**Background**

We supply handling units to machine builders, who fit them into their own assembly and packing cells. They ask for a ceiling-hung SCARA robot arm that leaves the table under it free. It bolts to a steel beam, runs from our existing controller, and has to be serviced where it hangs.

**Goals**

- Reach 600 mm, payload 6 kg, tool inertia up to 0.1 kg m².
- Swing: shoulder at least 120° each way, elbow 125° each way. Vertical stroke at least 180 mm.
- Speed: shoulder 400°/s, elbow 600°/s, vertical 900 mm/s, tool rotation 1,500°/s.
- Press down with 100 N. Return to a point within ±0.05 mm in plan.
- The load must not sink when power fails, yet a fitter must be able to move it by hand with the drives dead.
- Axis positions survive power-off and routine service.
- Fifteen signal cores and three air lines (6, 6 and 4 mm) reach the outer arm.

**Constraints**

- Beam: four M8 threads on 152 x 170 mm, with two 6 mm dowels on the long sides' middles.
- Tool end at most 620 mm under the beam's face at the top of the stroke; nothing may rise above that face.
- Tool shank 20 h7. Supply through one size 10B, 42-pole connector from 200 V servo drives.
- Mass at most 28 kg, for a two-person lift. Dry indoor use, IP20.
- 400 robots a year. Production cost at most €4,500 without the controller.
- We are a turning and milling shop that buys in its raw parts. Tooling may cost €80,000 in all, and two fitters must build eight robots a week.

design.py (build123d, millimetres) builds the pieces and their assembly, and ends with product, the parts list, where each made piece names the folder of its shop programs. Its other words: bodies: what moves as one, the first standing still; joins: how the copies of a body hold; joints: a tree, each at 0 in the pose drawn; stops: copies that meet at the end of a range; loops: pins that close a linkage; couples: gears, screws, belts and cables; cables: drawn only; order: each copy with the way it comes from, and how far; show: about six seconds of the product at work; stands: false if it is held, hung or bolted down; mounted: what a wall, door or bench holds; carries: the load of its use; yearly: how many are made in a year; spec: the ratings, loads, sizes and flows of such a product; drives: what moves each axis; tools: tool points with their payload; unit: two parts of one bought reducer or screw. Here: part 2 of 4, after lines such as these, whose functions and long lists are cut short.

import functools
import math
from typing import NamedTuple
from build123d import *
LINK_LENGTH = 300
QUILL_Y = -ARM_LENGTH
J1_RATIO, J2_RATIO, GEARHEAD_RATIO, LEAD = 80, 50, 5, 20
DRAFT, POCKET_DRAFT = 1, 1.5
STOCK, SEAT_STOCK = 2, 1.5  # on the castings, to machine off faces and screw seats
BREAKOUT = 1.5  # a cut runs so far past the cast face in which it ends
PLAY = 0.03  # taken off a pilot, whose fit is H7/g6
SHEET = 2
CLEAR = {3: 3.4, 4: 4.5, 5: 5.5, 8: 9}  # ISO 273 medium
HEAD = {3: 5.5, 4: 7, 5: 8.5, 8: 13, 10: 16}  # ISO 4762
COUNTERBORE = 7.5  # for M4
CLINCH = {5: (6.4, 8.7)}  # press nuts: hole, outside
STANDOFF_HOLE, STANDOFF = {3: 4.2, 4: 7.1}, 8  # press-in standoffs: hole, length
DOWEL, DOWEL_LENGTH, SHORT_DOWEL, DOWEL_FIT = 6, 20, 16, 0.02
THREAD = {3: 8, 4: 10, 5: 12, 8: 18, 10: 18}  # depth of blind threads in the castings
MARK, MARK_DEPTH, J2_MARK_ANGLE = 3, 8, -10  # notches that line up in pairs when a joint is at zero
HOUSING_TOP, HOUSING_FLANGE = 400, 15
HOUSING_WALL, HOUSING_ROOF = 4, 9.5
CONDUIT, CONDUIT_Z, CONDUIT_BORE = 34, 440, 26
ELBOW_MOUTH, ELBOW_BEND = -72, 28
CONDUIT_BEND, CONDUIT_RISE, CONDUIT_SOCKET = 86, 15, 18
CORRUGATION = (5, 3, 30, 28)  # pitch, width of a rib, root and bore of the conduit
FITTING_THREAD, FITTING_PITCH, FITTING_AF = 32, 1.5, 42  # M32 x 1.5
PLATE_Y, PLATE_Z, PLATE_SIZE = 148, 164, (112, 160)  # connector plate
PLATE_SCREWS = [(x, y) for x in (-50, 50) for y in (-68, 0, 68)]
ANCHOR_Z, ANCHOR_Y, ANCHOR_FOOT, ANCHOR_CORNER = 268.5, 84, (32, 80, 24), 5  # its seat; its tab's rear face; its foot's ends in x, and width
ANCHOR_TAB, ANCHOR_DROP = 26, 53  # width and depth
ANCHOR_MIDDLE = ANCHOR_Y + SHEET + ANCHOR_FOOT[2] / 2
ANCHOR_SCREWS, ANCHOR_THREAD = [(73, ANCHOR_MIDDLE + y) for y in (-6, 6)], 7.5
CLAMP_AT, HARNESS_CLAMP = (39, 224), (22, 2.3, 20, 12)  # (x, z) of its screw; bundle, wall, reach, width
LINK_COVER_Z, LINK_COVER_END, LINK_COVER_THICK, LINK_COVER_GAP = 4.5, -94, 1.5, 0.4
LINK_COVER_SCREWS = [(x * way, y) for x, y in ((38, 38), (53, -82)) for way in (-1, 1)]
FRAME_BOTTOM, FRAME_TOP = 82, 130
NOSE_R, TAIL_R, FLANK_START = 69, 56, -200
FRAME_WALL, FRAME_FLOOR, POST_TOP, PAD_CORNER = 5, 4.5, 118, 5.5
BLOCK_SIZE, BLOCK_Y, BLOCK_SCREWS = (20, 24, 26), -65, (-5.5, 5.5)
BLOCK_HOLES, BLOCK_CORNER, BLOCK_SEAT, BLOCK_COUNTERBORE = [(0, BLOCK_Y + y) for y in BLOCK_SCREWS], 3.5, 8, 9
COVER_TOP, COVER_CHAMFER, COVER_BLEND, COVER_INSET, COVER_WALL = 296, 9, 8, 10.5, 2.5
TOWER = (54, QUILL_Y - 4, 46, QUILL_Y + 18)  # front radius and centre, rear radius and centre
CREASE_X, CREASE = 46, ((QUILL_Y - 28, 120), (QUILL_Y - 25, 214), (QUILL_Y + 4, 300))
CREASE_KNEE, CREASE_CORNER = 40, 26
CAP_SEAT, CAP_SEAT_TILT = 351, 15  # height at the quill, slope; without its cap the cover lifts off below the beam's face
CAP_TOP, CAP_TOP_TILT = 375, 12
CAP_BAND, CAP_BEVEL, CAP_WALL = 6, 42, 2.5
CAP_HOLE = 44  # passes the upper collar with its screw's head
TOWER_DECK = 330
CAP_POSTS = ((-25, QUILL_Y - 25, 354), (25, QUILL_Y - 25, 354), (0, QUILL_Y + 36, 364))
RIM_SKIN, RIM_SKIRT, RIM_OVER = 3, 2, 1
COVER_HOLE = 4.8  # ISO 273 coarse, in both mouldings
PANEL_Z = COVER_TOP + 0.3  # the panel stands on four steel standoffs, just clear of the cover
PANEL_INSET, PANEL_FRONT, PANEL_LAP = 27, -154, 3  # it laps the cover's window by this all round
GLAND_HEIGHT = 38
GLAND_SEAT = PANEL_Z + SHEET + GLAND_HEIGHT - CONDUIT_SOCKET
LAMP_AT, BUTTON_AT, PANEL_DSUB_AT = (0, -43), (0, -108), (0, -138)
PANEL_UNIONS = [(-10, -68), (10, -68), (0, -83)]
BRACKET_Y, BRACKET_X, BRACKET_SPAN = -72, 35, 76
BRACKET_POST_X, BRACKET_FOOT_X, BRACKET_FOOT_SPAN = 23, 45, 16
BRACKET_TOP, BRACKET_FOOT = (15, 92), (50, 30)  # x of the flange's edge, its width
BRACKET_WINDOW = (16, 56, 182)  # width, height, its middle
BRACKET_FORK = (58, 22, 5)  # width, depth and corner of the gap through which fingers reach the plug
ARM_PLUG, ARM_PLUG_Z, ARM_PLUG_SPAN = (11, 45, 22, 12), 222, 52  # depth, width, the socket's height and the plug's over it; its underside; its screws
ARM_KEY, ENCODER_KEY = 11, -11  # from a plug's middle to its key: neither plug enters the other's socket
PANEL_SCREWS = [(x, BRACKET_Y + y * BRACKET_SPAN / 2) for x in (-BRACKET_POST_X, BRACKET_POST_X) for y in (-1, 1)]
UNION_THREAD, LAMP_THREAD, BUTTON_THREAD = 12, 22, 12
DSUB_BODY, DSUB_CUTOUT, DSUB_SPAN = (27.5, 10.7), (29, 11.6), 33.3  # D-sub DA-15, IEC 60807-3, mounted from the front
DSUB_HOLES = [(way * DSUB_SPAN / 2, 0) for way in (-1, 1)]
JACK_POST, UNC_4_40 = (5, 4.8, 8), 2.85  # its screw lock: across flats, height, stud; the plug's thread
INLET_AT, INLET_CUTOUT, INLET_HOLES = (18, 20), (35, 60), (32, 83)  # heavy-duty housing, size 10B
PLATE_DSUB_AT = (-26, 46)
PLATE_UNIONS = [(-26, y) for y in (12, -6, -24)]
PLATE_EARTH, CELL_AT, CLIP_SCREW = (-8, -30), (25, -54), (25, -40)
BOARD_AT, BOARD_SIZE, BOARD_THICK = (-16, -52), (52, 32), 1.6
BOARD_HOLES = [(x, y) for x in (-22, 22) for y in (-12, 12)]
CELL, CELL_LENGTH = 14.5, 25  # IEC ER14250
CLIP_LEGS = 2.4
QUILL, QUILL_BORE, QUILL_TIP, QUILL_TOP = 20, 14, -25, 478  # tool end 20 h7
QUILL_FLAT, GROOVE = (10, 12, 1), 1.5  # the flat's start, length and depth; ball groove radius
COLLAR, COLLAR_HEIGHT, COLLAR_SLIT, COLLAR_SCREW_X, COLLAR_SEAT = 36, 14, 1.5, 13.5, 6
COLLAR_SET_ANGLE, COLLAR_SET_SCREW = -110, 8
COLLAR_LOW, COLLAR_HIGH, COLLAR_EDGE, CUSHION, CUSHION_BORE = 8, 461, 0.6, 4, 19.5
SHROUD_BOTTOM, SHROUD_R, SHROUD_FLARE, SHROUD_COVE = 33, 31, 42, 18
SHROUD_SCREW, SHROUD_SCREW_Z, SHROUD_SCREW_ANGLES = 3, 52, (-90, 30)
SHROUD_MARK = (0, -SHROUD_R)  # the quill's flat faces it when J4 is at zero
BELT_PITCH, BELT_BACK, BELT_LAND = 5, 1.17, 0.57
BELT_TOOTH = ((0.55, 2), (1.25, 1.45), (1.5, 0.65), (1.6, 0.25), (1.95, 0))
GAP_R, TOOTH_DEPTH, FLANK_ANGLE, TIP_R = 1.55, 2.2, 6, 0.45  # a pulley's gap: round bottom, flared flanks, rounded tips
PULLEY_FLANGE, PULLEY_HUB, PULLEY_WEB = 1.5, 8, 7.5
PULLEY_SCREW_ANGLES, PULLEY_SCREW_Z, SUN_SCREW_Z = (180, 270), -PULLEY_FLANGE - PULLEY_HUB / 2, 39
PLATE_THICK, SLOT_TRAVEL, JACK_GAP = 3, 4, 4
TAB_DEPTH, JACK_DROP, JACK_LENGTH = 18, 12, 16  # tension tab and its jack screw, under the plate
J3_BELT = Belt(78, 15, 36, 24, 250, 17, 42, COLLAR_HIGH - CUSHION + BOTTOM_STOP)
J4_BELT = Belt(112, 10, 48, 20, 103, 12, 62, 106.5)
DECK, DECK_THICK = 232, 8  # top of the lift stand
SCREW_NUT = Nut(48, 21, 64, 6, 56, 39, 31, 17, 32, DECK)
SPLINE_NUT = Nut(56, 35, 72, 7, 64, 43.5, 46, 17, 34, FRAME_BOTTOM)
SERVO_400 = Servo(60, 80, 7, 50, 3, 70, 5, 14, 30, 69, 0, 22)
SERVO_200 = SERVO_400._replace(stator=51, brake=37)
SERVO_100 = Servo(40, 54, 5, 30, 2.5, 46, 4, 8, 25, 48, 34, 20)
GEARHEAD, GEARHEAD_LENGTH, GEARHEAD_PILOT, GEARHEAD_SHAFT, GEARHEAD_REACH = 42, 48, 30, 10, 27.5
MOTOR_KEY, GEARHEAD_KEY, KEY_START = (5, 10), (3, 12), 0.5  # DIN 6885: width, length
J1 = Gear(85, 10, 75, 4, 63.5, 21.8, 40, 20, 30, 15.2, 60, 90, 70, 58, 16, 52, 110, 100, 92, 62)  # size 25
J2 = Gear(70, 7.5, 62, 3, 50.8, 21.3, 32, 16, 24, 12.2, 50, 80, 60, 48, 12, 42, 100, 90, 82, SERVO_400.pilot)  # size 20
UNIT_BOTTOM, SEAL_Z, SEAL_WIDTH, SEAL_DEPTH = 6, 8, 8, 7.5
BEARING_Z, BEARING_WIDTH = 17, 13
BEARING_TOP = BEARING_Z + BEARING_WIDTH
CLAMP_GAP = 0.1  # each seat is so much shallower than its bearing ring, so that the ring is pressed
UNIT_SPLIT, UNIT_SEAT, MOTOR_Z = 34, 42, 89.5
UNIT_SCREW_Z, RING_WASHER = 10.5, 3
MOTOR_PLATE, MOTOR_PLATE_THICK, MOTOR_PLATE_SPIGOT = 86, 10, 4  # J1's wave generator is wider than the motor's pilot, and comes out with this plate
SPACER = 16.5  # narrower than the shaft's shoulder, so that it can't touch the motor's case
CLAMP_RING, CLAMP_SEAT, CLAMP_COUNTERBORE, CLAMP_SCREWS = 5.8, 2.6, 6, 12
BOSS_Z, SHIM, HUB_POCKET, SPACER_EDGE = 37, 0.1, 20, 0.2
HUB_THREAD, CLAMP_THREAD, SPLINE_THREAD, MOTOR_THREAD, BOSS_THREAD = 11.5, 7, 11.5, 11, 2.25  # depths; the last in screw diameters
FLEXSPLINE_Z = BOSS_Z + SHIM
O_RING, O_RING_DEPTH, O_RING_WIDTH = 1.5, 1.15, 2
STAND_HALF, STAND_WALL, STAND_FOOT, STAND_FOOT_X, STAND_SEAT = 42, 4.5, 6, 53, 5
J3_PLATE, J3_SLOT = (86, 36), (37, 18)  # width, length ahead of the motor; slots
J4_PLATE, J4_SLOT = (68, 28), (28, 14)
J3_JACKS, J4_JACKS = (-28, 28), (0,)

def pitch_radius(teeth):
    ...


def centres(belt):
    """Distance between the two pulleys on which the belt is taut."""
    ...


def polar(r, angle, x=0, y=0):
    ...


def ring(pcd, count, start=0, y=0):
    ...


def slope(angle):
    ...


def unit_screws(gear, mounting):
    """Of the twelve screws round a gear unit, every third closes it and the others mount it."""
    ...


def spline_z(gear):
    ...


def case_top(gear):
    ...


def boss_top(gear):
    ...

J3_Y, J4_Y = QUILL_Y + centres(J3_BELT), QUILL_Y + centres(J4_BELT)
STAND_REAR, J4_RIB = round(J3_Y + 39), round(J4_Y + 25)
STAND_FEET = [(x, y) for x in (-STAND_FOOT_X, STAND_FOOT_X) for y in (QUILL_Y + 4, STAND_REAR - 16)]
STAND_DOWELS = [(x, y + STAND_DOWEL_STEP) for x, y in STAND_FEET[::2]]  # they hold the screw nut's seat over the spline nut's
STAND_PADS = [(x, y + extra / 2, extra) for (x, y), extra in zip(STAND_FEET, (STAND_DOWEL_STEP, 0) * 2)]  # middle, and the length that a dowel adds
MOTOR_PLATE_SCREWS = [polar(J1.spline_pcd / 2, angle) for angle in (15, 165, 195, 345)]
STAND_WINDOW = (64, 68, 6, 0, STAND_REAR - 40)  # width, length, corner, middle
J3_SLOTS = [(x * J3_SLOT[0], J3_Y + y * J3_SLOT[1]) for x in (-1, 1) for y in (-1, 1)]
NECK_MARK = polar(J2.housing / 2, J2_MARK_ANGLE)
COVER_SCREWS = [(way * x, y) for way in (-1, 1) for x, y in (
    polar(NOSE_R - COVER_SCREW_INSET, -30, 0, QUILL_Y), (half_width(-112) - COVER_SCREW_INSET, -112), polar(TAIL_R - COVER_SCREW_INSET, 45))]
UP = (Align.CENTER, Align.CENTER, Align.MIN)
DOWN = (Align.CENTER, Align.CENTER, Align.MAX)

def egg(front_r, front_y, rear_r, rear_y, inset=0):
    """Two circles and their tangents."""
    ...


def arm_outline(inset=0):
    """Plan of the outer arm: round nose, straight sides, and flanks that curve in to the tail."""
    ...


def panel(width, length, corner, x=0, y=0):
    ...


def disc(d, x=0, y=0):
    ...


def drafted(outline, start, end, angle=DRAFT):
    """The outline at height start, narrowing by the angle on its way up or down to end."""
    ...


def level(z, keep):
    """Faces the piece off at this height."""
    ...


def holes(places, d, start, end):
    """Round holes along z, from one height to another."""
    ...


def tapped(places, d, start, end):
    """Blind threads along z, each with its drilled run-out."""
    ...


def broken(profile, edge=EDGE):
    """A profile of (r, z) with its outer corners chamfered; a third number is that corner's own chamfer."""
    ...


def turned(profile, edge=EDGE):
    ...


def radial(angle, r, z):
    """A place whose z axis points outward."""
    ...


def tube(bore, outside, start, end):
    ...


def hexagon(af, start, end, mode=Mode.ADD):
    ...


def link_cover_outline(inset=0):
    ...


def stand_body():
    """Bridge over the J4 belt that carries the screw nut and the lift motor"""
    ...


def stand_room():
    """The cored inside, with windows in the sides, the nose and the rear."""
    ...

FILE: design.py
def make_lift_stand():
    nut, seat = SCREW_NUT, POST_TOP + STAND_FOOT
    with BuildPart() as stand:
        add(stand_body())
        add(stand_room(), mode=Mode.SUBTRACT)
        level(DECK, Keep.BOTTOM)
        level(POST_TOP, Keep.TOP)
        holes([(0, QUILL_Y)], nut.body + PLAY, DECK - DECK_THICK, DECK)
        holes(ring(nut.pcd, 6, y=QUILL_Y), 4, DECK - DECK_THICK, DECK)
        with BuildSketch(Plane.XY.offset(DECK)):
            add(panel(*STAND_WINDOW))
        extrude(amount=-DECK_THICK - BREAKOUT, mode=Mode.SUBTRACT)
        tapped(J3_SLOTS, 4, DECK, DECK - THREAD[4])
        holes(STAND_FEET, CLEAR[5], POST_TOP, seat)
        holes(STAND_DOWELS, DOWEL + DOWEL_FIT, POST_TOP, seat)
        with Locations(*[(x + math.copysign(STAND_SEAT, x), y, seat) for x, y, _ in STAND_PADS]):  # seats of the screw heads
            Box(4 * STAND_SEAT, 30, STOCK, align=UP, mode=Mode.SUBTRACT)
    return stand.part


# ======== Gear units of J1 and J2, each about the face of its output hub; they are packed with strain wave grease before they are closed

def bearing_housing_profile(gear):
    race, seal, out = gear.race / 2, gear.hub / 2 + SEAL_DEPTH, gear.housing / 2
    top, groove = UNIT_SPLIT - CLAMP_GAP, UNIT_SPLIT - O_RING_DEPTH
    return [(seal - 4, UNIT_BOTTOM), (out, UNIT_BOTTOM), (out, top), (race + O_RING_WIDTH, top, 0.2), (race + O_RING_WIDTH, groove),
            (race, groove, 0.3), (race, BEARING_Z), (seal, BEARING_Z), (seal, SEAL_Z), (seal - 4, SEAL_Z)]


def bearing_housing(gear):
    with BuildPart() as housing:
        add(turned(bearing_housing_profile(gear)))
        holes(ring(gear.pcd, 12), CLEAR[4], UNIT_BOTTOM, UNIT_SPLIT)
        holes(ring(gear.pcd, 12), COUNTERBORE, UNIT_BOTTOM, UNIT_SCREW_Z)
    return housing.part


def make_j1_bearing_housing():
    return bearing_housing(J1)


def make_elbow_neck():
    with BuildPart() as neck:
        add(bearing_housing(J2))
        holes([NECK_MARK], MARK, UNIT_BOTTOM, UNIT_BOTTOM + MARK_DEPTH)
    return neck.part


def sealed_mouth(bore, top):
    """Corners of an O-ring's recess in the top of a pilot bore, from the outside in."""
    r, groove = bore / 2, top - O_RING_DEPTH
    return [(r + O_RING_WIDTH, top, 0.2), (r + O_RING_WIDTH, groove), (r, groove, 0.3)]


def gear_case_profile(gear):
    spigot, out, case = (gear.race - PLAY) / 2, gear.housing / 2, (gear.case - PLAY) / 2
    seat, relief, top = spline_z(gear) + gear.spline_width, gear.pitch_d / 2 + 1, case_top(gear)
    return [(gear.spline / 2, BEARING_TOP), (spigot, BEARING_TOP), (spigot, UNIT_SPLIT), (out, UNIT_SPLIT), (out, UNIT_SEAT), (case, UNIT_SEAT),
            (case, top, 1), *sealed_mouth(gear.mouth, top), (gear.mouth / 2, seat + 3), (relief, seat + 3), (relief, seat), (gear.spline / 2, seat)]


def gear_case(gear):
    seat = spline_z(gear) + gear.spline_width
    with BuildPart() as case:
        add(turned(gear_case_profile(gear)))
        holes(unit_screws(gear, True), CLEAR[4], UNIT_SPLIT, UNIT_SEAT)
        holes(unit_screws(gear, False), 4, UNIT_SPLIT, UNIT_SEAT)
        if gear is J1:
            holes(ring(gear.spline_pcd, 12) + MOTOR_PLATE_SCREWS, 4, seat, case_top(gear))
        else:
            tapped(ring(gear.spline_pcd, 12), gear.screw, seat, seat + SPLINE_THREAD)
            tapped(ring(SERVO_400.pcd, 4, 45), SERVO_400.screw, MOTOR_Z, MOTOR_Z - MOTOR_THREAD)
    return case.part


def make_j1_gear_case():
    return gear_case(J1)


def make_j2_gear_case():
    return gear_case(J2)


def motor_plate_profile():
    seat, spigot, out = case_top(J1), (J1.mouth - PLAY) / 2, MOTOR_PLATE / 2
    low = seat - MOTOR_PLATE_SPIGOT
    return [(SERVO_400.pilot / 2, low), (spigot, low, 0.8), (spigot, seat), (out, seat), (out, MOTOR_Z), *sealed_mouth(SERVO_400.pilot, MOTOR_Z)]


def make_j1_motor_plate():
    with BuildPart() as plate:
        add(turned(motor_plate_profile()))
        holes(ring(SERVO_400.pcd, 4, 45), SERVO_400.screw, case_top(J1), MOTOR_Z)
        holes(MOTOR_PLATE_SCREWS, CLEAR[4], case_top(J1), MOTOR_Z)
    return plate.part


def output_hub_profile(gear, stock=0):
    """Seal land and journal have this stock on them before they are ground."""
    seal, journal, step, pocket = gear.hub / 2, gear.bore / 2, BEARING_TOP - CLAMP_GAP, gear.hub_pcd / 2 - 6
    boss, pilot, top = gear.boss / 2, (gear.boss_bore - PLAY) / 2, boss_top(gear) + 2
    return [(0, HUB_POCKET), (pocket, HUB_POCKET), (pocket, 0), (seal + stock, 0, 0.6 + stock), (seal + stock, BEARING_Z - 3 - 2.5 * stock), (seal - 0.8, BEARING_Z - 1, 0),
            (journal + 3.5, BEARING_Z - 1), (journal + 3.5, BEARING_Z, 0.2), (journal + stock, BEARING_Z), (journal + stock, step, 0.6 + stock),
            (boss, step), (boss, BOSS_Z), (pilot, BOSS_Z), (pilot, top), (0, top)]


def output_hub(gear):
    with BuildPart() as hub:
        add(turned(output_hub_profile(gear)))
        tapped(ring(gear.hub_pcd, gear.hub_screws), 4, 0, HUB_THREAD)
        tapped(ring(gear.clamp_pcd, CLAMP_SCREWS, 15), 3, BEARING_TOP, BEARING_TOP - CLAMP_THREAD)
        tapped(ring(gear.boss_pcd, 8), gear.screw, BOSS_Z, BOSS_Z - BOSS_THREAD * gear.screw)
    return hub.part


def make_j1_output_hub():
    return output_hub(J1)


def make_j2_output_hub():
    return output_hub(J2)


def clamp_ring_profile(gear):
    return tube(gear.boss + 0.2, gear.bore + 7, 0, CLAMP_RING)


def clamp_ring(gear):
    """Clamps the bearing's inner ring on the hub."""
    with BuildPart() as clamp:
        add(turned(clamp_ring_profile(gear)))
        holes(ring(gear.clamp_pcd, CLAMP_SCREWS, 15), CLEAR[3], 0, CLAMP_RING)
        holes(ring(gear.clamp_pcd, CLAMP_SCREWS, 15), CLAMP_COUNTERBORE, CLAMP_SEAT, CLAMP_RING)
    return clamp.part


def make_j1_clamp_ring():
    return clamp_ring(J1)


def make_j2_clamp_ring():
    return clamp_ring(J2)


def friction_shim(gear):
    """With it the eight screws of the flexspline hold at least one and a half times the peak torque."""
    with BuildPart() as shim:
        add(turned(tube(gear.boss_bore + 1, gear.boss - 1, 0, SHIM), 0))
        holes(ring(gear.boss_pcd, 8), CLEAR[gear.screw], 0, SHIM)
    return shim.part


def flexspline_washer_profile(gear):
    return tube(gear.boss_bore + 0.2, gear.boss, 0, RING_WASHER)


def flexspline_washer(gear):
    with BuildPart() as washer:
        add(turned(flexspline_washer_profile(gear)))
        holes(ring(gear.boss_pcd, 8), CLEAR[gear.screw], 0, RING_WASHER)
    return washer.part


def make_j1_flexspline_washer():
    return flexspline_washer(J1)


def make_j2_flexspline_washer():
    return flexspline_washer(J2)


def spacer_profile(gear):
    return tube(SERVO_400.shaft + 0.1, SPACER, 0, MOTOR_Z - SERVO_400.pilot_height - spline_z(gear) - gear.generator)


def make_j1_spacer():
    with BuildPart() as spacer:
        add(turned(spacer_profile(J1), SPACER_EDGE))
    return spacer.part


def make_j2_spacer():
    with BuildPart() as spacer:
        add(turned(spacer_profile(J2), SPACER_EDGE))
    return spacer.part


END_WASHER_PROFILE = tube(CLEAR[5], 20, 0, RING_WASHER)


def make_end_washer():
    with BuildPart() as washer:
        add(turned(END_WASHER_PROFILE))
    return washer.part


def keyway(shaft, width, start, end):
    """DIN 6885 keyway in a hub, toward +x."""
    with Locations((shaft / 4 + width / 4, 0, start)):
        Box(shaft / 2 + width / 2, width, end - start, align=UP, mode=Mode.SUBTRACT)


def circular_spline(gear):  # the fine teeth are drawn smooth
    with BuildPart() as spline:
        add(turned(tube(gear.pitch_d + 0.1, gear.spline, 0, gear.spline_width), 0.6))
        holes(ring(gear.spline_pcd, 12), CLEAR[gear.screw], 0, gear.spline_width)
    return spline.part


def flexspline(gear):
    r, wall, boss, bore = gear.pitch_d / 2 - 0.2, 0.7, gear.boss / 2, gear.boss_bore / 2
    top, thick = gear.depth + gear.spline_width, boss_top(gear) - FLEXSPLINE_Z
    with BuildPart() as cup:
        add(turned([(bore, 0, 0.4), (boss, 0), (boss, 0.4), (r - 0.4, 0.4, 2.5), (r - 0.4, gear.depth - 1), (r, gear.depth), (r, top), (r - 0.4 - wall, top),
                    (r - 0.4 - wall, 0.4 + wall, 2.1), (boss, 0.4 + wall), (boss, thick), (bore, thick)], 0))
        holes(ring(gear.boss_pcd, 8), CLEAR[gear.screw], 0, thick)
    return cup.part


def wave_generator(gear):
    r, top, balls, bore = gear.pitch_d / 2 - 1.4, gear.spline_width - 0.3, 0.41 * gear.pitch_d, SERVO_400.shaft / 2
    with BuildPart() as generator:
        add(turned([(bore, 0), (r, 0), (r, top), (balls + 1.6, top), (balls + 1.6, top - 3), (balls - 1.6, top - 3), (balls - 1.6, top),
                    (13, top), (13, gear.generator), (bore, gear.generator)], 0.3))
        with Locations(*[(x, y, top - 3) for x, y in ring(2 * balls, 23)]):  # balls of the thin bearing
            Cylinder(1.3, 2, align=UP)
        keyway(SERVO_400.shaft, MOTOR_KEY[0], 0, gear.generator)
    return generator.part


def roller_ring(gear, outer):
    """A ring of the crossed roller bearing; the rollers are a ridge on the inner one"""
    track, mid, roller = (gear.bore + gear.race) / 4 - 0.35, BEARING_WIDTH / 2, 3.4
    seat, r = (gear.race / 2, track + 0.25) if outer else (gear.bore / 2, track - 0.25)
    tip = track + roller + 0.05 * outer
    with BuildPart() as race:
        add(turned([(seat, 0, 0.6), (r, 0), (r, mid - (tip - r)), (tip, mid), (r, mid + (tip - r)), (r, BEARING_WIDTH), (seat, BEARING_WIDTH, 0.6)], 0))
    return race.part


def lip_seal(gear):
    """DIN 3760 A."""
    lip, out = gear.hub / 2, gear.hub / 2 + SEAL_DEPTH
    with BuildPart() as seal:
        add(turned([(lip + 1.5, 0), (out, 0, 0.6), (out, SEAL_WIDTH), (out - 1.5, SEAL_WIDTH), (out - 1.5, 2), (lip + 3, 2), (lip + 3, 6.5), (lip + 1, 6.5), (lip, 5.5), (lip, 4.5)], 0))
    return seal.part


def o_ring(bore):
    with BuildPart() as seal:
        Torus((bore + O_RING) / 2, O_RING / 2)
    return seal.part


# ======== Servo motors and gearhead: the flange's face is z = 0, the shaft points down

def servo_outline(side, servo, notched):
    with BuildSketch() as outline:
        Rectangle(side, side)
        Circle(servo.corner / 2, mode=Mode.INTERSECT)
        if notched:  # room for the screws and their key
            with PolarLocations(servo.pcd / 2 + 3, 4, start_angle=45):
                Circle(HEAD[servo.screw] / 2 + 3.6, mode=Mode.SUBTRACT)
    return outline.sketch


def servo_stator(servo):
    with BuildPart() as stator:
        extrude(servo_outline(servo.side, servo, False), amount=servo.flange)
        extrude(servo_outline(servo.side, servo, True), amount=servo.stator)
        add(turned(tube(0, servo.pilot, -servo.pilot_height, 1), 0.3))
        with Locations((servo.side / 6, servo.side / 2 + 4, servo.stator - 12)):  # keyed power socket
            Box(servo.side / 6, 8, 12)
        holes(ring(servo.pcd, 4, 45), CLEAR[servo.screw], 0, servo.flange)
        holes([(0, 0)], servo.shaft + 3.06, -servo.pilot_height, servo.stator)
        holes([(0, 0)], servo.side / 2 + 1, 12, servo.stator - 10)
    return stator.part


def servo_rotor(servo):
    r, tip, width, length = servo.shaft / 2, -servo.shaft_length, *MOTOR_KEY
    end, drum = servo.stator + servo.brake + servo.encoder - 8, servo.side / 4
    with BuildPart() as rotor:
        add(turned([(0, tip), (r, tip, 0.5), (r, -servo.pilot_height), (r + 1.5, -servo.pilot_height), (r + 1.5, 12.1), (drum, 12.1),
                    (drum, servo.stator - 10.1), (r + 1.5, servo.stator - 10.1), (r + 1.5, end), (0, end)], 0))
        if servo.shaft > 10:
            add(parallel_key(width, length, r, tip), mode=Mode.SUBTRACT)
            tapped([(0, 0)], 5, tip, tip + 11)
    return rotor.part


def servo_brake(servo):
    with BuildPart() as brake:
        extrude(servo_outline(servo.side, servo, True), amount=servo.brake)
        with Locations((servo.side / 6, servo.side / 2 + 4, 12)):  # keyed brake socket
            Box(servo.side / 6, 8, 12)
        holes([(0, 0)], servo.shaft + 3.06, 0, servo.brake)
    return brake.part


def servo_encoder(servo):
    with BuildPart() as encoder:
        extrude(servo_outline(servo.side, servo, True), amount=servo.encoder)
        chamfer(encoder.faces().sort_by(Axis.Z)[-1].edges(), 1)
        with Locations((-servo.side / 6, servo.side / 2 + 4, 10)):  # keyed encoder socket
            Box(servo.side / 6, 8, 12)
        holes([(0, 0)], servo.shaft + 3.06, 0, servo.encoder - 7)
    return encoder.part


def parallel_key(width, length, shaft_r, tip):
    """DIN 6885 A, as it lies in its shaft."""
    with BuildPart() as key:
        with BuildSketch(Plane.YZ.offset(shaft_r - 0.6 * width)):
            with Locations((0, tip + KEY_START + length / 2)):
                SlotOverall(length, width, rotation=90)
        extrude(amount=width)
    return key.part


def make_gearhead_case():
    servo = SERVO_100
    with BuildPart() as case:
        extrude(servo_outline(GEARHEAD, servo, False), amount=12)
        extrude(Pos(0, 0, GEARHEAD_LENGTH - 14) * servo_outline(GEARHEAD, servo, False), amount=14)
        Cylinder(GEARHEAD / 2 - 0.5, GEARHEAD_LENGTH, align=UP)
        add(turned(tube(0, GEARHEAD_PILOT, -PLATE_THICK, 1), 0.3))
        holes([(0, 0)], 15.06, -PLATE_THICK, 12)
        holes([(0, 0)], servo.pilot, 12, GEARHEAD_LENGTH)
        tapped(ring(servo.pcd, 4, 45), 4, 0, 8.5)
        tapped(ring(servo.pcd, 4, 45), 4, GEARHEAD_LENGTH, GEARHEAD_LENGTH - 9)
        with Locations(radial(0, 0, SUN_SCREW_Z)):  # way for the key to the sun gear's set screw
            Cylinder(3, GEARHEAD, align=UP, mode=Mode.SUBTRACT)
    return case.part


def make_gearhead_carrier():
    r, tip = GEARHEAD_SHAFT / 2, -GEARHEAD_REACH
    with BuildPart() as carrier:
        add(turned([(0, tip), (r, tip, 0.5), (r, -PLATE_THICK), (7.5, -PLATE_THICK), (7.5, 12.05), (14.9, 12.05), (14.9, 20), (0, 20)], 0))
        add(parallel_key(*GEARHEAD_KEY, r, tip + PULLEY_HUB), mode=Mode.SUBTRACT)
    return carrier.part


def make_gearhead_sun():
    """Sun gear with the hub that takes the motor's shaft; teeth and planets are left out"""
    socket, top = GEARHEAD_LENGTH - SERVO_100.shaft_length - 0.5, GEARHEAD_LENGTH - SERVO_100.pilot_height - 1
    with BuildPart() as sun:
        add(turned([(0, 20.1), (10, 20.1), (10, top), (SERVO_100.shaft / 2, top), (SERVO_100.shaft / 2, socket), (0, socket)]))
        with Locations(radial(0, 0, SUN_SCREW_Z)):
            Cylinder(2, GEARHEAD, align=UP, mode=Mode.SUBTRACT)
    return sun.part


# ======== Quill, nuts and belt drives

def make_quill():
    """Hollow shaft of the ball screw spline: one helical and four straight ball grooves, which all run out through its upper end, where the nuts go on.
    The balls are left out"""
    r, start = QUILL / 2, COLLAR_LOW + COLLAR_HEIGHT + CUSHION + 2
    path = Helix(LEAD, LEAD, r + GROOVE / 2)
    with BuildPart() as turn:
        with BuildSketch(Plane.XZ):
            with Locations((r + GROOVE / 2, 0)):
                Circle(GROOVE)
        sweep(path=path, is_frenet=True)
    with BuildPart() as quill:
        add(turned(tube(QUILL_BORE, QUILL, QUILL_TIP, QUILL_TOP), 0.6))
        for k in range(math.ceil((QUILL_TOP + GROOVE - start) / LEAD)):
            add(turn.part.moved(Location((0, 0, start + k * LEAD), (0, 0, 20))), mode=Mode.SUBTRACT, clean=False)
        holes(ring(QUILL + 2 * GROOVE - 1, 4, 45), 2 * GROOVE, QUILL_TIP, QUILL_TOP)
        with Locations((r, 0, QUILL_TIP + QUILL_FLAT[0])):
            Box(2 * QUILL_FLAT[2], QUILL, QUILL_FLAT[1], align=UP, mode=Mode.SUBTRACT)
    return quill.part


def nut_flange(nut):
    r, groove = nut.ring / 2 + 0.03, -nut.body_length / 2
    with BuildPart() as flange:
        add(turned([(r, -nut.body_length), (nut.body / 2, -nut.body_length), (nut.body / 2, 0), (nut.flange / 2, 0), (nut.flange / 2, nut.flange_thick), (r, nut.flange_thick),
                    (r, groove + 2.05), (r + 2.05, groove, 0), (r, groove - 2.05)]))
        holes(ring(nut.pcd, 6), CLEAR[4], 0, nut.flange_thick)
    return flange.part


def nut_ring(nut):
    r, groove, bore = nut.ring / 2, -nut.body_length / 2, QUILL / 2 + 0.03
    with BuildPart() as rotor:
        add(turned([(bore, -nut.ring_below), (r, -nut.ring_below), (r, groove - 2), (r + 2, groove, 0), (r, groove + 2), (r, nut.ring_above), (bore, nut.ring_above)]))
        tapped(ring(nut.ring_pcd, 6), 4, nut.ring_above, nut.ring_above - 9.5)
    return rotor.part


COLLAR_PROFILE = tube(QUILL, COLLAR, 0, COLLAR_HEIGHT)


def make_stop_collar():
    with BuildPart() as collar:
        add(turned(COLLAR_PROFILE, COLLAR_EDGE))
        with Locations((COLLAR / 2, 0, 0)):
            Box(COLLAR, COLLAR_SLIT, 3 * COLLAR_HEIGHT, mode=Mode.SUBTRACT)
        for d, start, end in ((4, -COLLAR, 0), (CLEAR[4], 0, COLLAR_SEAT), (COUNTERBORE, COLLAR_SEAT, COLLAR)):
            with BuildSketch(Plane.XZ.offset(start)):
                with Locations((COLLAR_SCREW_X, COLLAR_HEIGHT / 2)):
                    Circle(d / 2)
            extrude(amount=end - start, mode=Mode.SUBTRACT)
        with Locations(radial(COLLAR_SET_ANGLE, 0, COLLAR_HEIGHT / 2)):
            Cylinder(2, COLLAR, align=UP, mode=Mode.SUBTRACT)
    return collar.part


def make_cushion():
    with BuildPart() as cushion:
        add(turned(tube(CUSHION_BORE, 30, 0, CUSHION)))
    return cushion.part


def shroud_profile():
    """From the bore round to the foot of the cove, the cove's upper end, and back along the inside."""
    top, nut = FRAME_BOTTOM, SPLINE_NUT
    rise = math.sqrt(SHROUD_COVE ** 2 - (SHROUD_COVE - SHROUD_FLARE + SHROUD_R) ** 2)
    bore, heads, lip = (nut.body + 0.1) / 2, nut.pcd / 2 + 4.3, top - nut.body_length - 1
    return [(nut.ring / 2 + 1, SHROUD_BOTTOM), (SHROUD_R, SHROUD_BOTTOM, 1.2), (SHROUD_R, top - 1 - rise), (SHROUD_FLARE, top - 1, 0), (SHROUD_FLARE, top, 0),
            (heads, top), (heads, top - 2.6), (bore, top - 2.6), (bore, lip), (nut.ring / 2 + 1, lip)]


def make_nut_shroud():
    points = broken(shroud_profile())
    cove = next(k for k, (r, z) in enumerate(points) if r == SHROUD_FLARE)
    with BuildPart() as shroud:
        with BuildSketch(Plane.XZ):
            with BuildLine():
                Polyline(*points[cove:], *points[:cove])
                RadiusArc(points[cove - 1], points[cove], SHROUD_COVE)
            make_face()
        revolve(axis=Axis.Z)
        for angle in SHROUD_SCREW_ANGLES:
            with Locations(radial(angle, 20, SHROUD_SCREW_Z)):
                Cylinder(SHROUD_SCREW / 2, 20, align=UP, mode=Mode.SUBTRACT)
        holes([SHROUD_MARK], MARK, SHROUD_BOTTOM, SHROUD_BOTTOM + MARK_DEPTH)
    return shroud.part


def tip_radius(teeth):
    return pitch_radius(teeth) - BELT_LAND


def gap_flank(teeth, inset=0):
    """Half of an HTD 5M gap on +x, or the way of a cutter of radius inset in it: its bottom, the flank's two ends, and the end of the rounded tip."""
    tip = tip_radius(teeth) + 0.02
    middle, along, out = Vector(tip_radius(teeth) - TOOTH_DEPTH + GAP_R, 0), Vector(polar(1, FLANK_ANGLE)), Vector(polar(1, FLANK_ANGLE + 90))
    foot = middle + out * (GAP_R + TIP_R)
    corner = foot + along * (math.sqrt(foot.dot(along) ** 2 + (tip - TIP_R) ** 2 - foot.length ** 2) - foot.dot(along))
    return middle - Vector(GAP_R - inset, 0), middle + out * (GAP_R - inset), corner - out * (TIP_R + inset), corner + corner.normalized() * (TIP_R + inset)


def tooth_gaps(teeth, start, end):
    bottom, root, top, land = [(p.X, p.Y) for p in gap_flank(teeth)]
    with BuildSketch() as gap:
        with BuildLine():
            ThreePointArc((root[0], -root[1]), bottom, root)
            for way in (-1, 1):
                a, b, c = [(x, way * y) for x, y in (root, top, land)]
                TangentArc(b, c, tangent=Line(a, b) % 1)
                Line(c, (land[0] + 1, way * land[1]))
            Line((land[0] + 1, -land[1]), (land[0] + 1, land[1]))
        make_face()
    with BuildSketch(Plane.XY.offset(start)) as gaps:
        with PolarLocations(0, teeth):
            add(gap.sketch)
    extrude(gaps.sketch, amount=end - start, dir=(0, 0, 1), mode=Mode.SUBTRACT)


def nut_pulley_profile(belt, nut):
    seat, top, bore, pilot = nut.z + nut.ring_above, belt.z + belt.face, QUILL / 2 + 0.5, (nut.ring + PLAY) / 2
    outside = [(pilot, seat - 2), (pilot + 3, seat - 2), (pilot + 3, belt.z), (tip_radius(belt.large), belt.z, 0.3), (tip_radius(belt.large), top, 0.3)]
    return outside + [(belt.dish / 2, top), (belt.dish / 2, belt.floor), (bore, belt.floor), (bore, seat), (pilot, seat)]


def nut_pulley(belt, nut):
    seat, top = nut.z + nut.ring_above, belt.z + belt.face
    with BuildPart() as pulley:
        add(turned(nut_pulley_profile(belt, nut)))
        tooth_gaps(belt.large, belt.z, top)
        holes(ring(nut.ring_pcd, 6), CLEAR[4], seat, top)
        if belt is J3_BELT:  # the upper cushion lands on this floor, so the heads are sunk
            holes(ring(nut.ring_pcd, 6), COUNTERBORE, seat + PULLEY_WEB, top)
    return pulley.part


def make_j3_nut_pulley():
    return nut_pulley(J3_BELT, SCREW_NUT)


def make_j4_nut_pulley():
    return nut_pulley(J4_BELT, SPLINE_NUT)


def motor_pulley(belt, shaft, key):
    """Flanged stock pulley; its teeth start at z = 0, its hub lies below."""
    r, flange, hub, low = tip_radius(belt.small), tip_radius(belt.small) + 2.5, shaft / 2 + 6, -PULLEY_FLANGE - PULLEY_HUB
    with BuildPart() as pulley:
        add(turned([(shaft / 2, low), (hub, low), (hub, -PULLEY_FLANGE), (flange, -PULLEY_FLANGE), (flange, 0), (r, 0), (r, belt.face),
                    (flange, belt.face), (flange, belt.face + PULLEY_FLANGE), (shaft / 2, belt.face + PULLEY_FLANGE)], 0.3))
        tooth_gaps(belt.small, 0, belt.face)
        keyway(shaft, key[0], low, belt.face + PULLEY_FLANGE)
        for angle in PULLEY_SCREW_ANGLES:
            with Locations(radial(angle, 0, PULLEY_SCREW_Z)):
                Cylinder(2, hub, align=UP, mode=Mode.SUBTRACT)
    return pulley.part


def toothed_belt(belt):
    """Round the nut pulley at the origin and the motor pulley on +y."""
    large, small, span = pitch_radius(belt.large), pitch_radius(belt.small), centres(belt)
    lean = math.asin((large - small) / span)
    wrap, run = large * (math.pi / 2 + lean), span * math.cos(lean)

    def at(s, out):
        way, s = math.copysign(1, s), abs(s)
        if s < wrap:
            return way * (large + out) * math.sin(s / large), -(large + out) * math.cos(s / large)
        if s < wrap + run:
            return way * ((large + out) * math.cos(lean) - (s - wrap) * math.sin(lean)), (large + out) * math.sin(lean) + (s - wrap) * math.cos(lean)
        turn = lean + (s - wrap - run) / small
        return way * (small + out) * math.cos(turn), span + (small + out) * math.sin(turn)

    tooth = [(-u, depth) for u, depth in BELT_TOOTH[::-1]] + list(BELT_TOOTH)
    inside = [at(k * BELT_PITCH + u, -BELT_LAND - depth + 0.05) for k in range(-belt.teeth // 2, belt.teeth // 2) for u, depth in tooth]
    with BuildPart() as loop:
        with BuildSketch():
            add(egg(large + BELT_BACK, 0, small + BELT_BACK, span))
            Polygon(*inside, align=None, mode=Mode.SUBTRACT)
        extrude(amount=belt.width)
    return loop.part


# ======== Sheet metal and the stop block

def motor_plate(size, slots, tab, jacks, pilot, motor_pcd, motor_hole):
    """Slotted plate about its motor's axis, with a tab bent down for the jack screws."""
    (width, front), t = size, PLATE_THICK
    with BuildPart() as plate:
        with BuildSketch(Plane.YZ) as section:
            Polygon((-front, 0), (tab, 0), (tab, -TAB_DEPTH), (tab + t, -TAB_DEPTH), (tab + t, t), (-front, t), align=None)
            fillet(section.vertices().sort_by_distance((tab + t, t))[0], 2 * t)
            fillet(section.vertices().sort_by_distance((tab, 0))[0], t)
        extrude(amount=width / 2, both=True)
        fillet(plate.edges().filter_by(Axis.Z).group_by(Axis.Y)[0], 4)
        with BuildSketch():
            Circle(pilot / 2 + 0.15)
            with GridLocations(2 * slots[0], 2 * slots[1], 2, 2):
                SlotCenterToCenter(SLOT_TRAVEL, CLEAR[4], rotation=90)
            with Locations(*ring(motor_pcd, 4, 45)):
                Circle(motor_hole / 2)
        extrude(amount=t, mode=Mode.SUBTRACT)
        with BuildSketch(Plane.XZ.offset(-tab)):
            with Locations(*[(x, -JACK_DROP) for x in jacks]):
                Circle(2)
        extrude(amount=-t, mode=Mode.SUBTRACT)
    return plate.part


J3_TAB, J4_TAB = STAND_REAR + JACK_GAP - J3_Y, J4_RIB + JACK_GAP - J4_Y


def make_j3_motor_plate():
    return motor_plate(J3_PLATE, J3_SLOT, J3_TAB, J3_JACKS, SERVO_200.pilot, SERVO_200.pcd, CLINCH[SERVO_200.screw][0])


def make_j4_motor_plate():
    return motor_plate(J4_PLATE, J4_SLOT, J4_TAB, J4_JACKS, GEARHEAD_PILOT, SERVO_100.pcd, CLEAR[4])


BRACKET_HEIGHT = PANEL_Z - STANDOFF + SHEET - POST_TOP
BRACKET_NECK = (20, BRACKET_HEIGHT - 40)  # the web widens between these heights
ARM_PLUG_SCREWS = [(way * ARM_PLUG_SPAN / 2, ARM_PLUG_Z + ARM_PLUG[2] / 2 - POST_TOP) for way in (-1, 1)]  # (y, z) on the web
ARM_CLIP_SCREW = (7, 22)  # likewise, for the clip of the arm's encoder cell; only the encoders' bracket uses it


def make_harness_bracket():
    x, t, h = BRACKET_X, SHEET, BRACKET_HEIGHT
    (inner, wide), (outer, narrow), (low, high) = BRACKET_TOP, BRACKET_FOOT, BRACKET_NECK
    with BuildPart() as bracket:
        with BuildSketch(Plane.XZ) as section:
            Polygon((outer, 0), (outer, t), (x + t, t), (x + t, h), (inner, h), (inner, h - t), (x, h - t), (x, 0), align=None)
            for corner, r in (((x, 0), 2 * t), ((x + t, h), 2 * t), ((x + t, t), t), ((x, h - t), t)):
                fillet(section.vertices().sort_by_distance(corner)[0], r)
        extrude(amount=wide, both=True)
        with BuildSketch(Plane.YZ):
            side = [(narrow / 2, 0), (narrow / 2, low), (wide / 2, high), (wide / 2, h)]
            Polygon(*side, *[(-y, z) for y, z in side[::-1]], align=None)
            with Locations((0, BRACKET_WINDOW[2] - POST_TOP)):  # the motors' leads are tied through this slot; their ties are left out
                SlotOverall(BRACKET_WINDOW[1], BRACKET_WINDOW[0], rotation=90, mode=Mode.SUBTRACT)
            with Locations((0, h)):
                RectangleRounded(BRACKET_FORK[0], 2 * BRACKET_FORK[1], BRACKET_FORK[2], mode=Mode.SUBTRACT)
            with Locations(*ARM_PLUG_SCREWS):
                Circle(CLEAR[3] / 2, mode=Mode.SUBTRACT)
            with Locations(ARM_CLIP_SCREW):
                Circle(CLEAR[4] / 2, mode=Mode.SUBTRACT)
        extrude(amount=outer, mode=Mode.INTERSECT)
        holes([(BRACKET_POST_X, way * BRACKET_SPAN / 2) for way in (-1, 1)], STANDOFF_HOLE[4], h - t, h)
        holes([(BRACKET_FOOT_X, way * BRACKET_FOOT_SPAN / 2) for way in (-1, 1)], CLEAR[4], 0, t)
    return bracket.part


def anchor_foot():
    (inner, outer, width) = ANCHOR_FOOT
    with BuildSketch() as foot:
        with Locations((inner, ANCHOR_MIDDLE)):
            Rectangle(outer - inner, width, align=(Align.MIN, Align.CENTER))
        fillet(foot.vertices().filter_by(lambda v: v.X > inner + 1 or v.Y > ANCHOR_MIDDLE), ANCHOR_CORNER)
        with Locations(*ANCHOR_SCREWS):
            Circle(CLEAR[4] / 2, mode=Mode.SUBTRACT)
    return foot.sketch


def make_harness_anchor():
    """Its foot lies in the base's flange; its tab hangs down to where the rear window opens on the harness clamp."""
    y, t = ANCHOR_Y, SHEET
    with BuildPart() as anchor:
        extrude(anchor_foot(), amount=t)
        with BuildSketch(Plane.YZ.offset(ANCHOR_FOOT[0])) as section:
            Polygon((y - t, -ANCHOR_DROP), (y, -ANCHOR_DROP), (y, 0), (y + 2 * t, 0), (y + 2 * t, t), (y - t, t), align=None)
            fillet(section.vertices().sort_by_distance((y - t, t))[0], 2 * t)
            fillet(section.vertices().sort_by_distance((y, 0))[0], t)
        extrude(amount=ANCHOR_TAB)
        with BuildSketch(Plane.XZ.offset(-y)):
            with Locations((CLAMP_AT[0], CLAMP_AT[1] - ANCHOR_Z)):
                Circle(CLINCH[5][0] / 2)
        extrude(amount=t, mode=Mode.SUBTRACT)
    return anchor.part


def dsub_cutout():
    """The opening for the shell, run out into the holes of the two jack posts."""
    with BuildSketch() as cutout:
        RectangleRounded(*DSUB_CUTOUT, 2)
        SlotCenterToCenter(DSUB_SPAN, 3.2)
    return cutout.sketch


def panel_outline(inset=0):
    with BuildSketch() as outline:
        add(arm_outline(PANEL_INSET + inset))
        split(bisect_by=Plane.XZ.offset(-PANEL_FRONT - inset), keep=Keep.BOTTOM)
        fillet(outline.vertices().group_by(Axis.Y)[0], 6 - inset)
    return outline.sketch

def make_user_panel():
    with BuildPart() as plate:
        with BuildSketch():
            add(panel_outline())
            with Locations(PANEL_DSUB_AT):
                add(dsub_cutout(), mode=Mode.SUBTRACT)
        extrude(amount=SHEET)
        for places, d in (([(0, 0)], FITTING_THREAD + 0.4), ([LAMP_AT], LAMP_THREAD + 0.4), ([BUTTON_AT], BUTTON_THREAD + 0.3),
                          (PANEL_UNIONS, UNION_THREAD + 0.3), (PANEL_SCREWS, CLEAR[4])):
            holes(places, d, 0, SHEET)
    return plate.part


INLET_SCREWS = [(INLET_AT[0] + x * INLET_HOLES[0] / 2, INLET_AT[1] + y * INLET_HOLES[1] / 2) for x in (-1, 1) for y in (-1, 1)]
BOARD_POSTS = [(BOARD_AT[0] + x, BOARD_AT[1] + y) for x, y in BOARD_HOLES]


def make_connector_plate():
    with BuildPart() as plate:
        with BuildSketch():
            RectangleRounded(*PLATE_SIZE, 5)
            with Locations(INLET_AT):
                RectangleRounded(*INLET_CUTOUT, 3, mode=Mode.SUBTRACT)
            with Locations(PLATE_DSUB_AT):
                add(dsub_cutout(), rotation=90, mode=Mode.SUBTRACT)
        extrude(amount=SHEET)
        for places, d in ((PLATE_SCREWS + INLET_SCREWS + [PLATE_EARTH, CLIP_SCREW], CLEAR[4]), (PLATE_UNIONS, UNION_THREAD + 0.3), (BOARD_POSTS, STANDOFF_HOLE[3])):
            holes(places, d, 0, SHEET)
    return plate.part


def make_link_cover():
    with BuildPart() as cover:
        extrude(link_cover_outline(), amount=LINK_COVER_THICK, dir=(0, 0, 1))
        holes(LINK_COVER_SCREWS, CLEAR[3], 0, LINK_COVER_THICK)
        holes(ring(J1.hub_pcd, J1.hub_screws), COUNTERBORE, 0, LINK_COVER_THICK)  # ways for the key to the hub screws
    return cover.part


def make_stop_block():
    with BuildPart() as block:
        with BuildSketch():
            RectangleRounded(*BLOCK_SIZE[:2], BLOCK_CORNER)
        extrude(amount=BLOCK_SIZE[2])
        holes([(0, y) for y in BLOCK_SCREWS], CLEAR[5], 0, BLOCK_SIZE[2])
        holes([(0, y) for y in BLOCK_SCREWS], BLOCK_COUNTERBORE, 0, BLOCK_SEAT)
    return block.part


def make_battery_board():
    with BuildPart() as board:
        with BuildSketch():
            Rectangle(*BOARD_SIZE)
        extrude(amount=BOARD_THICK)
        holes(BOARD_HOLES, 3.2, 0, BOARD_THICK)
    return board.part


# ======== Mouldings

def tilted(z, tilt):
    """A plane through the quill's axis at this height, rising toward the elbow."""
    return Plane((0, QUILL_Y, z), x_dir=(1, 0, 0), z_dir=(0, -slope(tilt), 1))


@functools.cache
def cover_body(wall=0):
    """Tower and hood as one solid; with a wall, the room inside them."""
    low, shoulder = FRAME_TOP, COVER_TOP - COVER_CHAMFER - 0.4 * wall
    inset = COVER_INSET + wall
    with BuildSketch() as crease:  # side view of the raised flanks, bevelled where they meet the tower
        foot, knee, corner = [(y + 1.4 * wall, z) for y, z in CREASE[:2]] + [(CREASE[2][0] + wall, CREASE[2][1] - 1.4 * wall)]
        Polygon(foot, knee, corner, (2 * TAIL_R, corner[1]), (2 * TAIL_R, foot[1] - 20), (foot[0], foot[1] - 20), align=None)
        fillet(crease.vertices().sort_by_distance(knee)[0], CREASE_KNEE)
        fillet(crease.vertices().sort_by_distance(corner)[0], CREASE_CORNER - 1.4 * wall)
    with BuildPart() as flanks:
        add(Plane.YZ * drafted(crease.sketch, CREASE_X, CREASE_X + 14, 45))
        add(Plane.YZ * drafted(crease.sketch, 0, CREASE_X, 0))
        mirror(about=Plane.YZ)
    with BuildPart() as cover:
        add(drafted(arm_outline(inset), low, shoulder))
        add(drafted(arm_outline(inset + (shoulder - low) * slope(DRAFT)), shoulder, COVER_TOP - wall, 45))
        fillet([e for e in cover.edges() if e.bounding_box().min.Z > shoulder - 0.1 and e.bounding_box().size.Z < 0.1], COVER_BLEND - wall)
        add(flanks.part, mode=Mode.INTERSECT)
        add(drafted(egg(*TOWER, wall), low, TOWER_DECK - wall if wall else CAP_TOP + 10))
        if not wall:
            split(bisect_by=tilted(CAP_SEAT, CAP_SEAT_TILT), keep=Keep.BOTTOM)
    return cover.part


@functools.cache
def cover_skin():
    """The cover's outside: with its foot, the well under the cap and the cap's three posts."""
    rim = (CAP_TOP + 10 - FRAME_TOP) * slope(DRAFT) + 1.5
    with BuildPart() as skin:
        add(cover_body())
        add(drafted(egg(*TOWER, rim), CAP_TOP + 10, TOWER_DECK), mode=Mode.SUBTRACT)
        for x, y, z in CAP_POSTS:
            add(drafted(disc(9, x, y), TOWER_DECK, z, POCKET_DRAFT))
        add(drafted(arm_outline(RIM_SKIRT - RIM_OVER + 0.3), FRAME_TOP, FRAME_TOP + COVER_WALL))
    return skin.part


@functools.cache
def cover_room():
    """The cover's inside and its openings"""
    with BuildPart() as room:
        add(cover_body(COVER_WALL))
        add(drafted(panel_outline(PANEL_LAP), COVER_TOP - COVER_WALL, COVER_TOP))
        add(drafted(disc(CAP_HOLE, y=QUILL_Y), TOWER_DECK - COVER_WALL, TOWER_DECK))
        for x, y, z in CAP_POSTS:
            add(drafted(disc(4.4, x, y), TOWER_DECK - COVER_WALL, z - 14, POCKET_DRAFT))
            add(drafted(disc(2.4, x, y), z, z - 11.5, 0.5))  # for the tapping screw
        for x, y in COVER_SCREWS:
            add(drafted(disc(COVER_HOLE, x, y), FRAME_TOP, FRAME_TOP + COVER_WALL, 0))
    return room.part


def make_arm_cover():
    with BuildPart() as cover:
        add(cover_skin())
        add(cover_room(), mode=Mode.SUBTRACT)
    return cover.part


@functools.cache
def cap_body(wall=0):
    """A low band, a wide bevel and a sloping top; with a wall, the room inside."""
    low = TOWER_DECK - 10
    inset = (low - FRAME_TOP) * slope(DRAFT) - 1.5
    lean = math.cos(math.radians(CAP_SEAT_TILT))
    front_r, front_y, rear_r, rear_y = TOWER
    bevel = egg(front_r, (front_y - QUILL_Y) / lean - 2, rear_r, (rear_y - QUILL_Y) / lean + 2, inset - 14 * slope(CAP_BEVEL) + wall / math.cos(math.radians(CAP_BEVEL)))
    with BuildPart() as cap:
        add(drafted(egg(*TOWER, inset + wall), low, CAP_TOP + 20))
        add(tilted(CAP_SEAT, CAP_SEAT_TILT) * drafted(bevel, CAP_BAND - 14, CAP_BAND + 30, CAP_BEVEL), mode=Mode.INTERSECT)
        split(bisect_by=tilted(CAP_SEAT, CAP_SEAT_TILT), keep=Keep.TOP)
        split(bisect_by=tilted(CAP_TOP - wall, CAP_TOP_TILT), keep=Keep.BOTTOM)
    return cap.part


def cap_posts():
    """Bosses for the tapping screws"""
    with BuildPart() as posts:
        for x, y, z in CAP_POSTS:
            add(drafted(disc(11.5, x, y), z + 24, z))
        add(cap_body(CAP_WALL / 2), mode=Mode.INTERSECT)
    return posts.part


def cap_wells():
    """Ways from outside down to the tapping screws, whose heads bear on the floors of the bosses"""
    with BuildPart() as wells:
        for x, y, z in CAP_POSTS:
            add(drafted(disc(7.2, x, y), z + 24, z + CAP_WALL))
            add(drafted(disc(3.2, x, y), z + CAP_WALL, z, 0))
    return wells.part


def cap_opening():
    return drafted(disc(CAP_HOLE, y=QUILL_Y), CAP_TOP - 12, CAP_TOP + 12)


def make_tower_cap():
    with BuildPart() as cap:
        add(cap_body())
        add(cap_body(CAP_WALL), mode=Mode.SUBTRACT)
        add(cap_posts())
        add([cap_opening(), cap_wells()], mode=Mode.SUBTRACT)
    return cap.part


RIM_TOP = FRAME_TOP + COVER_WALL + RIM_SKIN


def rim_room():
    """Under the rim lies the cover's foot; tower and hood rise through it."""
    foot, edge = FRAME_TOP + COVER_WALL, CREASE[0][0] - CREASE_X - 0.6
    with BuildSketch() as opening:
        add(arm_outline(COVER_INSET - 0.3))
        Polygon((-NOSE_R, edge + NOSE_R), (0, edge), (NOSE_R, edge + NOSE_R), (NOSE_R, NOSE_R), (-NOSE_R, NOSE_R), align=None, mode=Mode.INTERSECT)
        with Locations((0, QUILL_Y - NOSE_R)):
            Rectangle(2 * NOSE_R, 2 * (CREASE[0][0] - QUILL_Y + NOSE_R - 0.6), mode=Mode.SUBTRACT)
        add(egg(*TOWER, -0.3))
    with BuildPart() as room:
        add(drafted(arm_outline(RIM_SKIRT - RIM_OVER), FRAME_TOP, foot))
        add(drafted(opening.sketch, foot, RIM_TOP, 0))
        for x, y in COVER_SCREWS:
            add(drafted(disc(COVER_HOLE, x, y), foot, RIM_TOP, 0))
    return room.part


def rim_body():
    return drafted(arm_outline(-RIM_OVER), FRAME_TOP, RIM_TOP)


def make_cover_rim():
    """Ring that clamps the cover's foot to the frame."""
    with BuildPart() as rim:
        add(rim_body())
        add(rim_room(), mode=Mode.SUBTRACT)
    return rim.part


# ======== Fittings: a panel's outer face is z = 0

def make_swivel_nipple():
    with BuildPart() as nipple:
        hexagon(FITTING_AF, 0, 8)
        add(turned(tube(CONDUIT_BORE, FITTING_THREAD, -HOUSING_ROOF, 1)))
        add(turned([(0, 8), (16, 8), (16, 10), (17, 10), (17, 11), (0, 11)], 0))
        holes([(0, 0)], CONDUIT_BORE, -HOUSING_ROOF, 12)
    return nipple.part


def make_swivel_elbow():
    rise, mouth = CONDUIT_Z - HOUSING_TOP, -ELBOW_MOUTH
    with BuildPart() as elbow:
        with BuildSketch(Plane.XY.offset(rise - ELBOW_BEND)):
            Circle(20)
            Circle(CONDUIT_BORE / 2, mode=Mode.SUBTRACT)
        revolve(axis=Axis((0, -ELBOW_BEND, rise - ELBOW_BEND), (1, 0, 0)), revolution_arc=90)
        add(turned([(16.05, 8.05), (20, 8.05), (20, 12), (CONDUIT_BORE / 2, 12), (CONDUIT_BORE / 2, 11.05), (17.05, 11.05), (17.05, 9.95), (16.05, 9.95)], 0))
        with Locations(Location((0, 0, rise), (90, 0, 0))):
            add(turned([(CONDUIT_BORE / 2, ELBOW_BEND), (20, ELBOW_BEND), (20, mouth - 32), (23, mouth - 32, 1), (23, mouth - 20, 1), (22, mouth - 20), (22, mouth, 2),
                        (CONDUIT / 2 + 0.1, mouth), (CONDUIT / 2 + 0.1, mouth - CONDUIT_SOCKET), (CONDUIT_BORE / 2, mouth - CONDUIT_SOCKET)], 0))
    return elbow.part


@functools.cache
def conduit_path():
    run = LINK_LENGTH + ELBOW_MOUTH - CONDUIT_BEND
    sway, turn = (run ** 2 + CONDUIT_RISE ** 2) / (4 * CONDUIT_RISE), 2 * math.degrees(math.atan(CONDUIT_RISE / run))
    with BuildLine() as path:
        last = Line((-ELBOW_MOUTH - CONDUIT_SOCKET, CONDUIT_Z), (-ELBOW_MOUTH, CONDUIT_Z))
        for radius, angle in ((sway, turn), (sway, -turn), (CONDUIT_BEND, -90)):
            last = JernArc(last @ 1, last % 1, radius, angle)
        Line(last @ 1, (LINK_LENGTH, GLAND_SEAT + 0.3))
    return Plane((0, 0, 0), x_dir=(0, -1, 0), z_dir=(-1, 0, 0)) * path.wire()


def make_conduit():
    """Corrugated hose; its inside is drawn smooth"""
    (pitch, rib, root, bore), path = CORRUGATION, conduit_path()
    count = int(path.length / pitch)
    with BuildPart() as conduit:
        with BuildSketch(Plane(path @ 0, z_dir=path % 0)):
            Circle(root / 2)
            Circle(bore / 2, mode=Mode.SUBTRACT)
        sweep(path=path)
        with Locations(*[Plane(path @ t, x_dir=(1, 0, 0), z_dir=path % t) for t in [(k + 0.5) / count for k in range(count)]]):
            add(turned(tube((root + bore) / 2, CONDUIT, -rib / 2, rib / 2), 0))
    return conduit.part


def make_conduit_gland():
    with BuildPart() as gland:
        hexagon(FITTING_AF, 0, 7)
        hexagon(FITTING_AF, 14, GLAND_HEIGHT - 10)
        add(turned([(0, -12), (FITTING_THREAD / 2, -12, 0.6), (FITTING_THREAD / 2, 0), (19.5, 0), (19.5, 14), (20.8, 14), (20.8, GLAND_HEIGHT, 2.5), (0, GLAND_HEIGHT)], 0))
        holes([(0, 0)], CONDUIT_BORE, -12, GLAND_HEIGHT)
        holes([(0, 0)], CONDUIT + 0.2, GLAND_HEIGHT - CONDUIT_SOCKET, GLAND_HEIGHT)
    return gland.part


def panel_nut(d, af, thick):
    with BuildPart() as nut:
        hexagon(af, 0, thick)
        holes([(0, 0)], d, 0, thick)
    return nut.part


def air_union(hose):
    with BuildPart() as union:
        hexagon(14, 0, 4)
        add(turned([(0, -14), (UNION_THREAD / 2, -14), (UNION_THREAD / 2, 10), (hose / 2 + 1, 10), (hose / 2 + 1, 11.5), (5.5, 11.5), (5.5, 13), (0, 13)], 0.3))
        holes([(0, 0)], hose - 1, -14, 13)
        holes([(0, 0)], hose + 0.2, -14, -3)
        holes([(0, 0)], hose + 0.2, 2, 13)
    return union.part


def make_lamp():
    with BuildPart() as lamp:
        add(turned([(0, -20), (LAMP_THREAD / 2, -20), (LAMP_THREAD / 2, 0), (15, 0), (15, 16), (0, 16)], 0))
        fillet(lamp.edges().sort_by(Axis.Z)[-1], 11)
    return lamp.part


def make_brake_button():
    with BuildPart() as button:
        add(turned([(0, -16), (BUTTON_THREAD / 2, -16), (BUTTON_THREAD / 2, 0), (7.5, 0), (7.5, 3), (4.5, 3), (4.5, 6), (0, 6)]))
    return button.part


def make_dsub():
    with BuildPart() as socket:
        extrude(panel(39.2, 12.5, 1), amount=1)
        extrude(panel(*DSUB_BODY, 2), amount=-9)
        with BuildSketch() as shell:
            Trapezoid(24.7, 7.9, 80)
            fillet(shell.vertices(), 2)
        extrude(amount=7)
        holes([((k - 3.5) * 2.77, -1.4) for k in range(8)] + [((k - 3) * 2.77, 1.4) for k in range(7)], 1.1, 3, 7)
        holes(DSUB_HOLES, 3.1, 0, 1)
    return socket.part


def make_jack_post():
    af, height, stud = JACK_POST
    with BuildPart() as post:
        hexagon(af, 0, height)
        add(turned(shank(3, stud) + [(0, 0)], 0))
        holes([(0, 0)], UNC_4_40, 0.8, height)
    return post.part


def keyed_socket(key):
    """Receptacle with two threaded ears, standing on z = 0 with its back at x = 0; the rib in its mouth is the key."""
    depth, width, height, _ = ARM_PLUG
    with BuildPart() as socket:
        Box(depth, width, height, align=(Align.MAX, Align.CENTER, Align.MIN))
        with Locations((0, 0, height / 2)):
            Box(6, ARM_PLUG_SPAN + 8, 9, align=(Align.MAX, Align.CENTER, Align.CENTER))
        with Locations((-depth / 2, 0, height)):
            Box(depth - 2, width - 2, height / 2, align=DOWN, mode=Mode.SUBTRACT)
        with Locations((-1, key, height)):
            Box(2, 2, height / 2, align=DOWN)
        with Locations(*[Location((0, y, height / 2), (0, -90, 0)) for y, _ in ARM_PLUG_SCREWS]):
            Cylinder(1.5, 6, align=UP, mode=Mode.SUBTRACT)
    return socket.part


def keyed_plug(key):
    """As it sits in its socket, with the latch toward the arm's middle."""
    depth, width, height, over = ARM_PLUG
    with BuildPart() as plug:
        with Locations((-depth / 2, 0, height)):
            Box(depth - 1, width, over, align=UP)
            Box(depth - 2.2, width - 2.2, height / 2 - 0.5, align=DOWN)
        with Locations((-1, key, height)):
            Box(2.2, 2.2, height / 2, align=DOWN, mode=Mode.SUBTRACT)
        with BuildSketch(Plane.XZ):
            Polygon(*[(-depth - u, height + v) for u, v in ((-1, 2), (-1, 5), (1, 5), (1.5, over), (3, over), (2, -6), (0.1, -6), (0.1, 2))], align=None)
        extrude(amount=4, both=True)
    return plug.part


def make_arm_socket():
    return keyed_socket(ARM_KEY)


def make_arm_plug():
    return keyed_plug(ARM_KEY)


def make_encoder_socket():
    return keyed_socket(ENCODER_KEY)


def make_encoder_plug():
    return keyed_plug(ENCODER_KEY)


def make_inlet():
    """Bulkhead housing with two locking levers and a 42-pole insert."""
    with BuildPart() as inlet:
        extrude(panel(43, 93, 4), amount=4)
        extrude(panel(43, 73, 4), amount=29)
        extrude(Pos(0, 0, 14) * panel(36, 66, 3), amount=15, mode=Mode.SUBTRACT)
        extrude(Pos(0, 0, -16) * panel(INLET_CUTOUT[0] - 1, INLET_CUTOUT[1] - 3, 3), amount=40)
        holes([(x * 4.5, y * 6.5) for x in (-2.5, -1.5, -0.5, 0.5, 1.5, 2.5) for y in range(-3, 4)], 2, 18, 24)
        for way in (-1, 1):
            for x in (-23, 21.5):
                with BuildSketch(Plane.YZ.offset(x)):
                    Polygon(*[(way * y, z) for y, z in ((12, 10), (24, 10), (34, 26), (34, 40), (22, 42), (22, 37), (28, 35), (26, 27), (12, 20))][::way], align=None)
                extrude(amount=1.5)
        holes([(x - INLET_AT[0], y - INLET_AT[1]) for x, y in INLET_SCREWS], CLEAR[4], 0, 4)
    return inlet.part


def make_cell():
    with BuildPart() as cell:
        add(turned([(0, -CELL_LENGTH / 2), (CELL / 2, -CELL_LENGTH / 2), (CELL / 2, CELL_LENGTH / 2 - 1), (2.2, CELL_LENGTH / 2 - 1), (2.2, CELL_LENGTH / 2), (0, CELL_LENGTH / 2)]))
    return cell.part


def p_clip(bundle, wall, reach, width, hole):
    """About its screw, with the loop toward +y."""
    with BuildPart() as clip:
        with BuildSketch(Plane.YZ):
            with Locations((reach, bundle / 2 + wall)):
                Circle(bundle / 2 + wall)
            Polygon((-width / 2, 0), (reach, 0), (reach, CLIP_LEGS), (-width / 2, CLIP_LEGS), align=None)
            with Locations((reach, bundle / 2 + wall)):
                Circle(bundle / 2, mode=Mode.SUBTRACT)
        extrude(amount=width / 2, both=True)
        holes([(0, 0)], hole, 0, CLIP_LEGS)
    return clip.part


def make_cell_clip():
    return p_clip(CELL, 1.2, CLIP_SCREW[1] - CELL_AT[1], 10, 4.3)


def make_harness_clamp():
    """Steel band with a rubber lining; drawn as one"""
    return p_clip(*HARNESS_CLAMP, 5.3)


def make_earth_lug():
    with BuildPart() as lug:
        Cylinder(4, 0.8, align=UP)
        with Locations((6, 0, 0)):
            Box(6, 3.4, 0.8, align=UP)
        with Locations(Location((7, 0, 2), (0, 90, 0))):
            Cylinder(2, 7, align=UP)
        holes([(0, 0)], 4.3, 0, 0.8)
    return lug.part
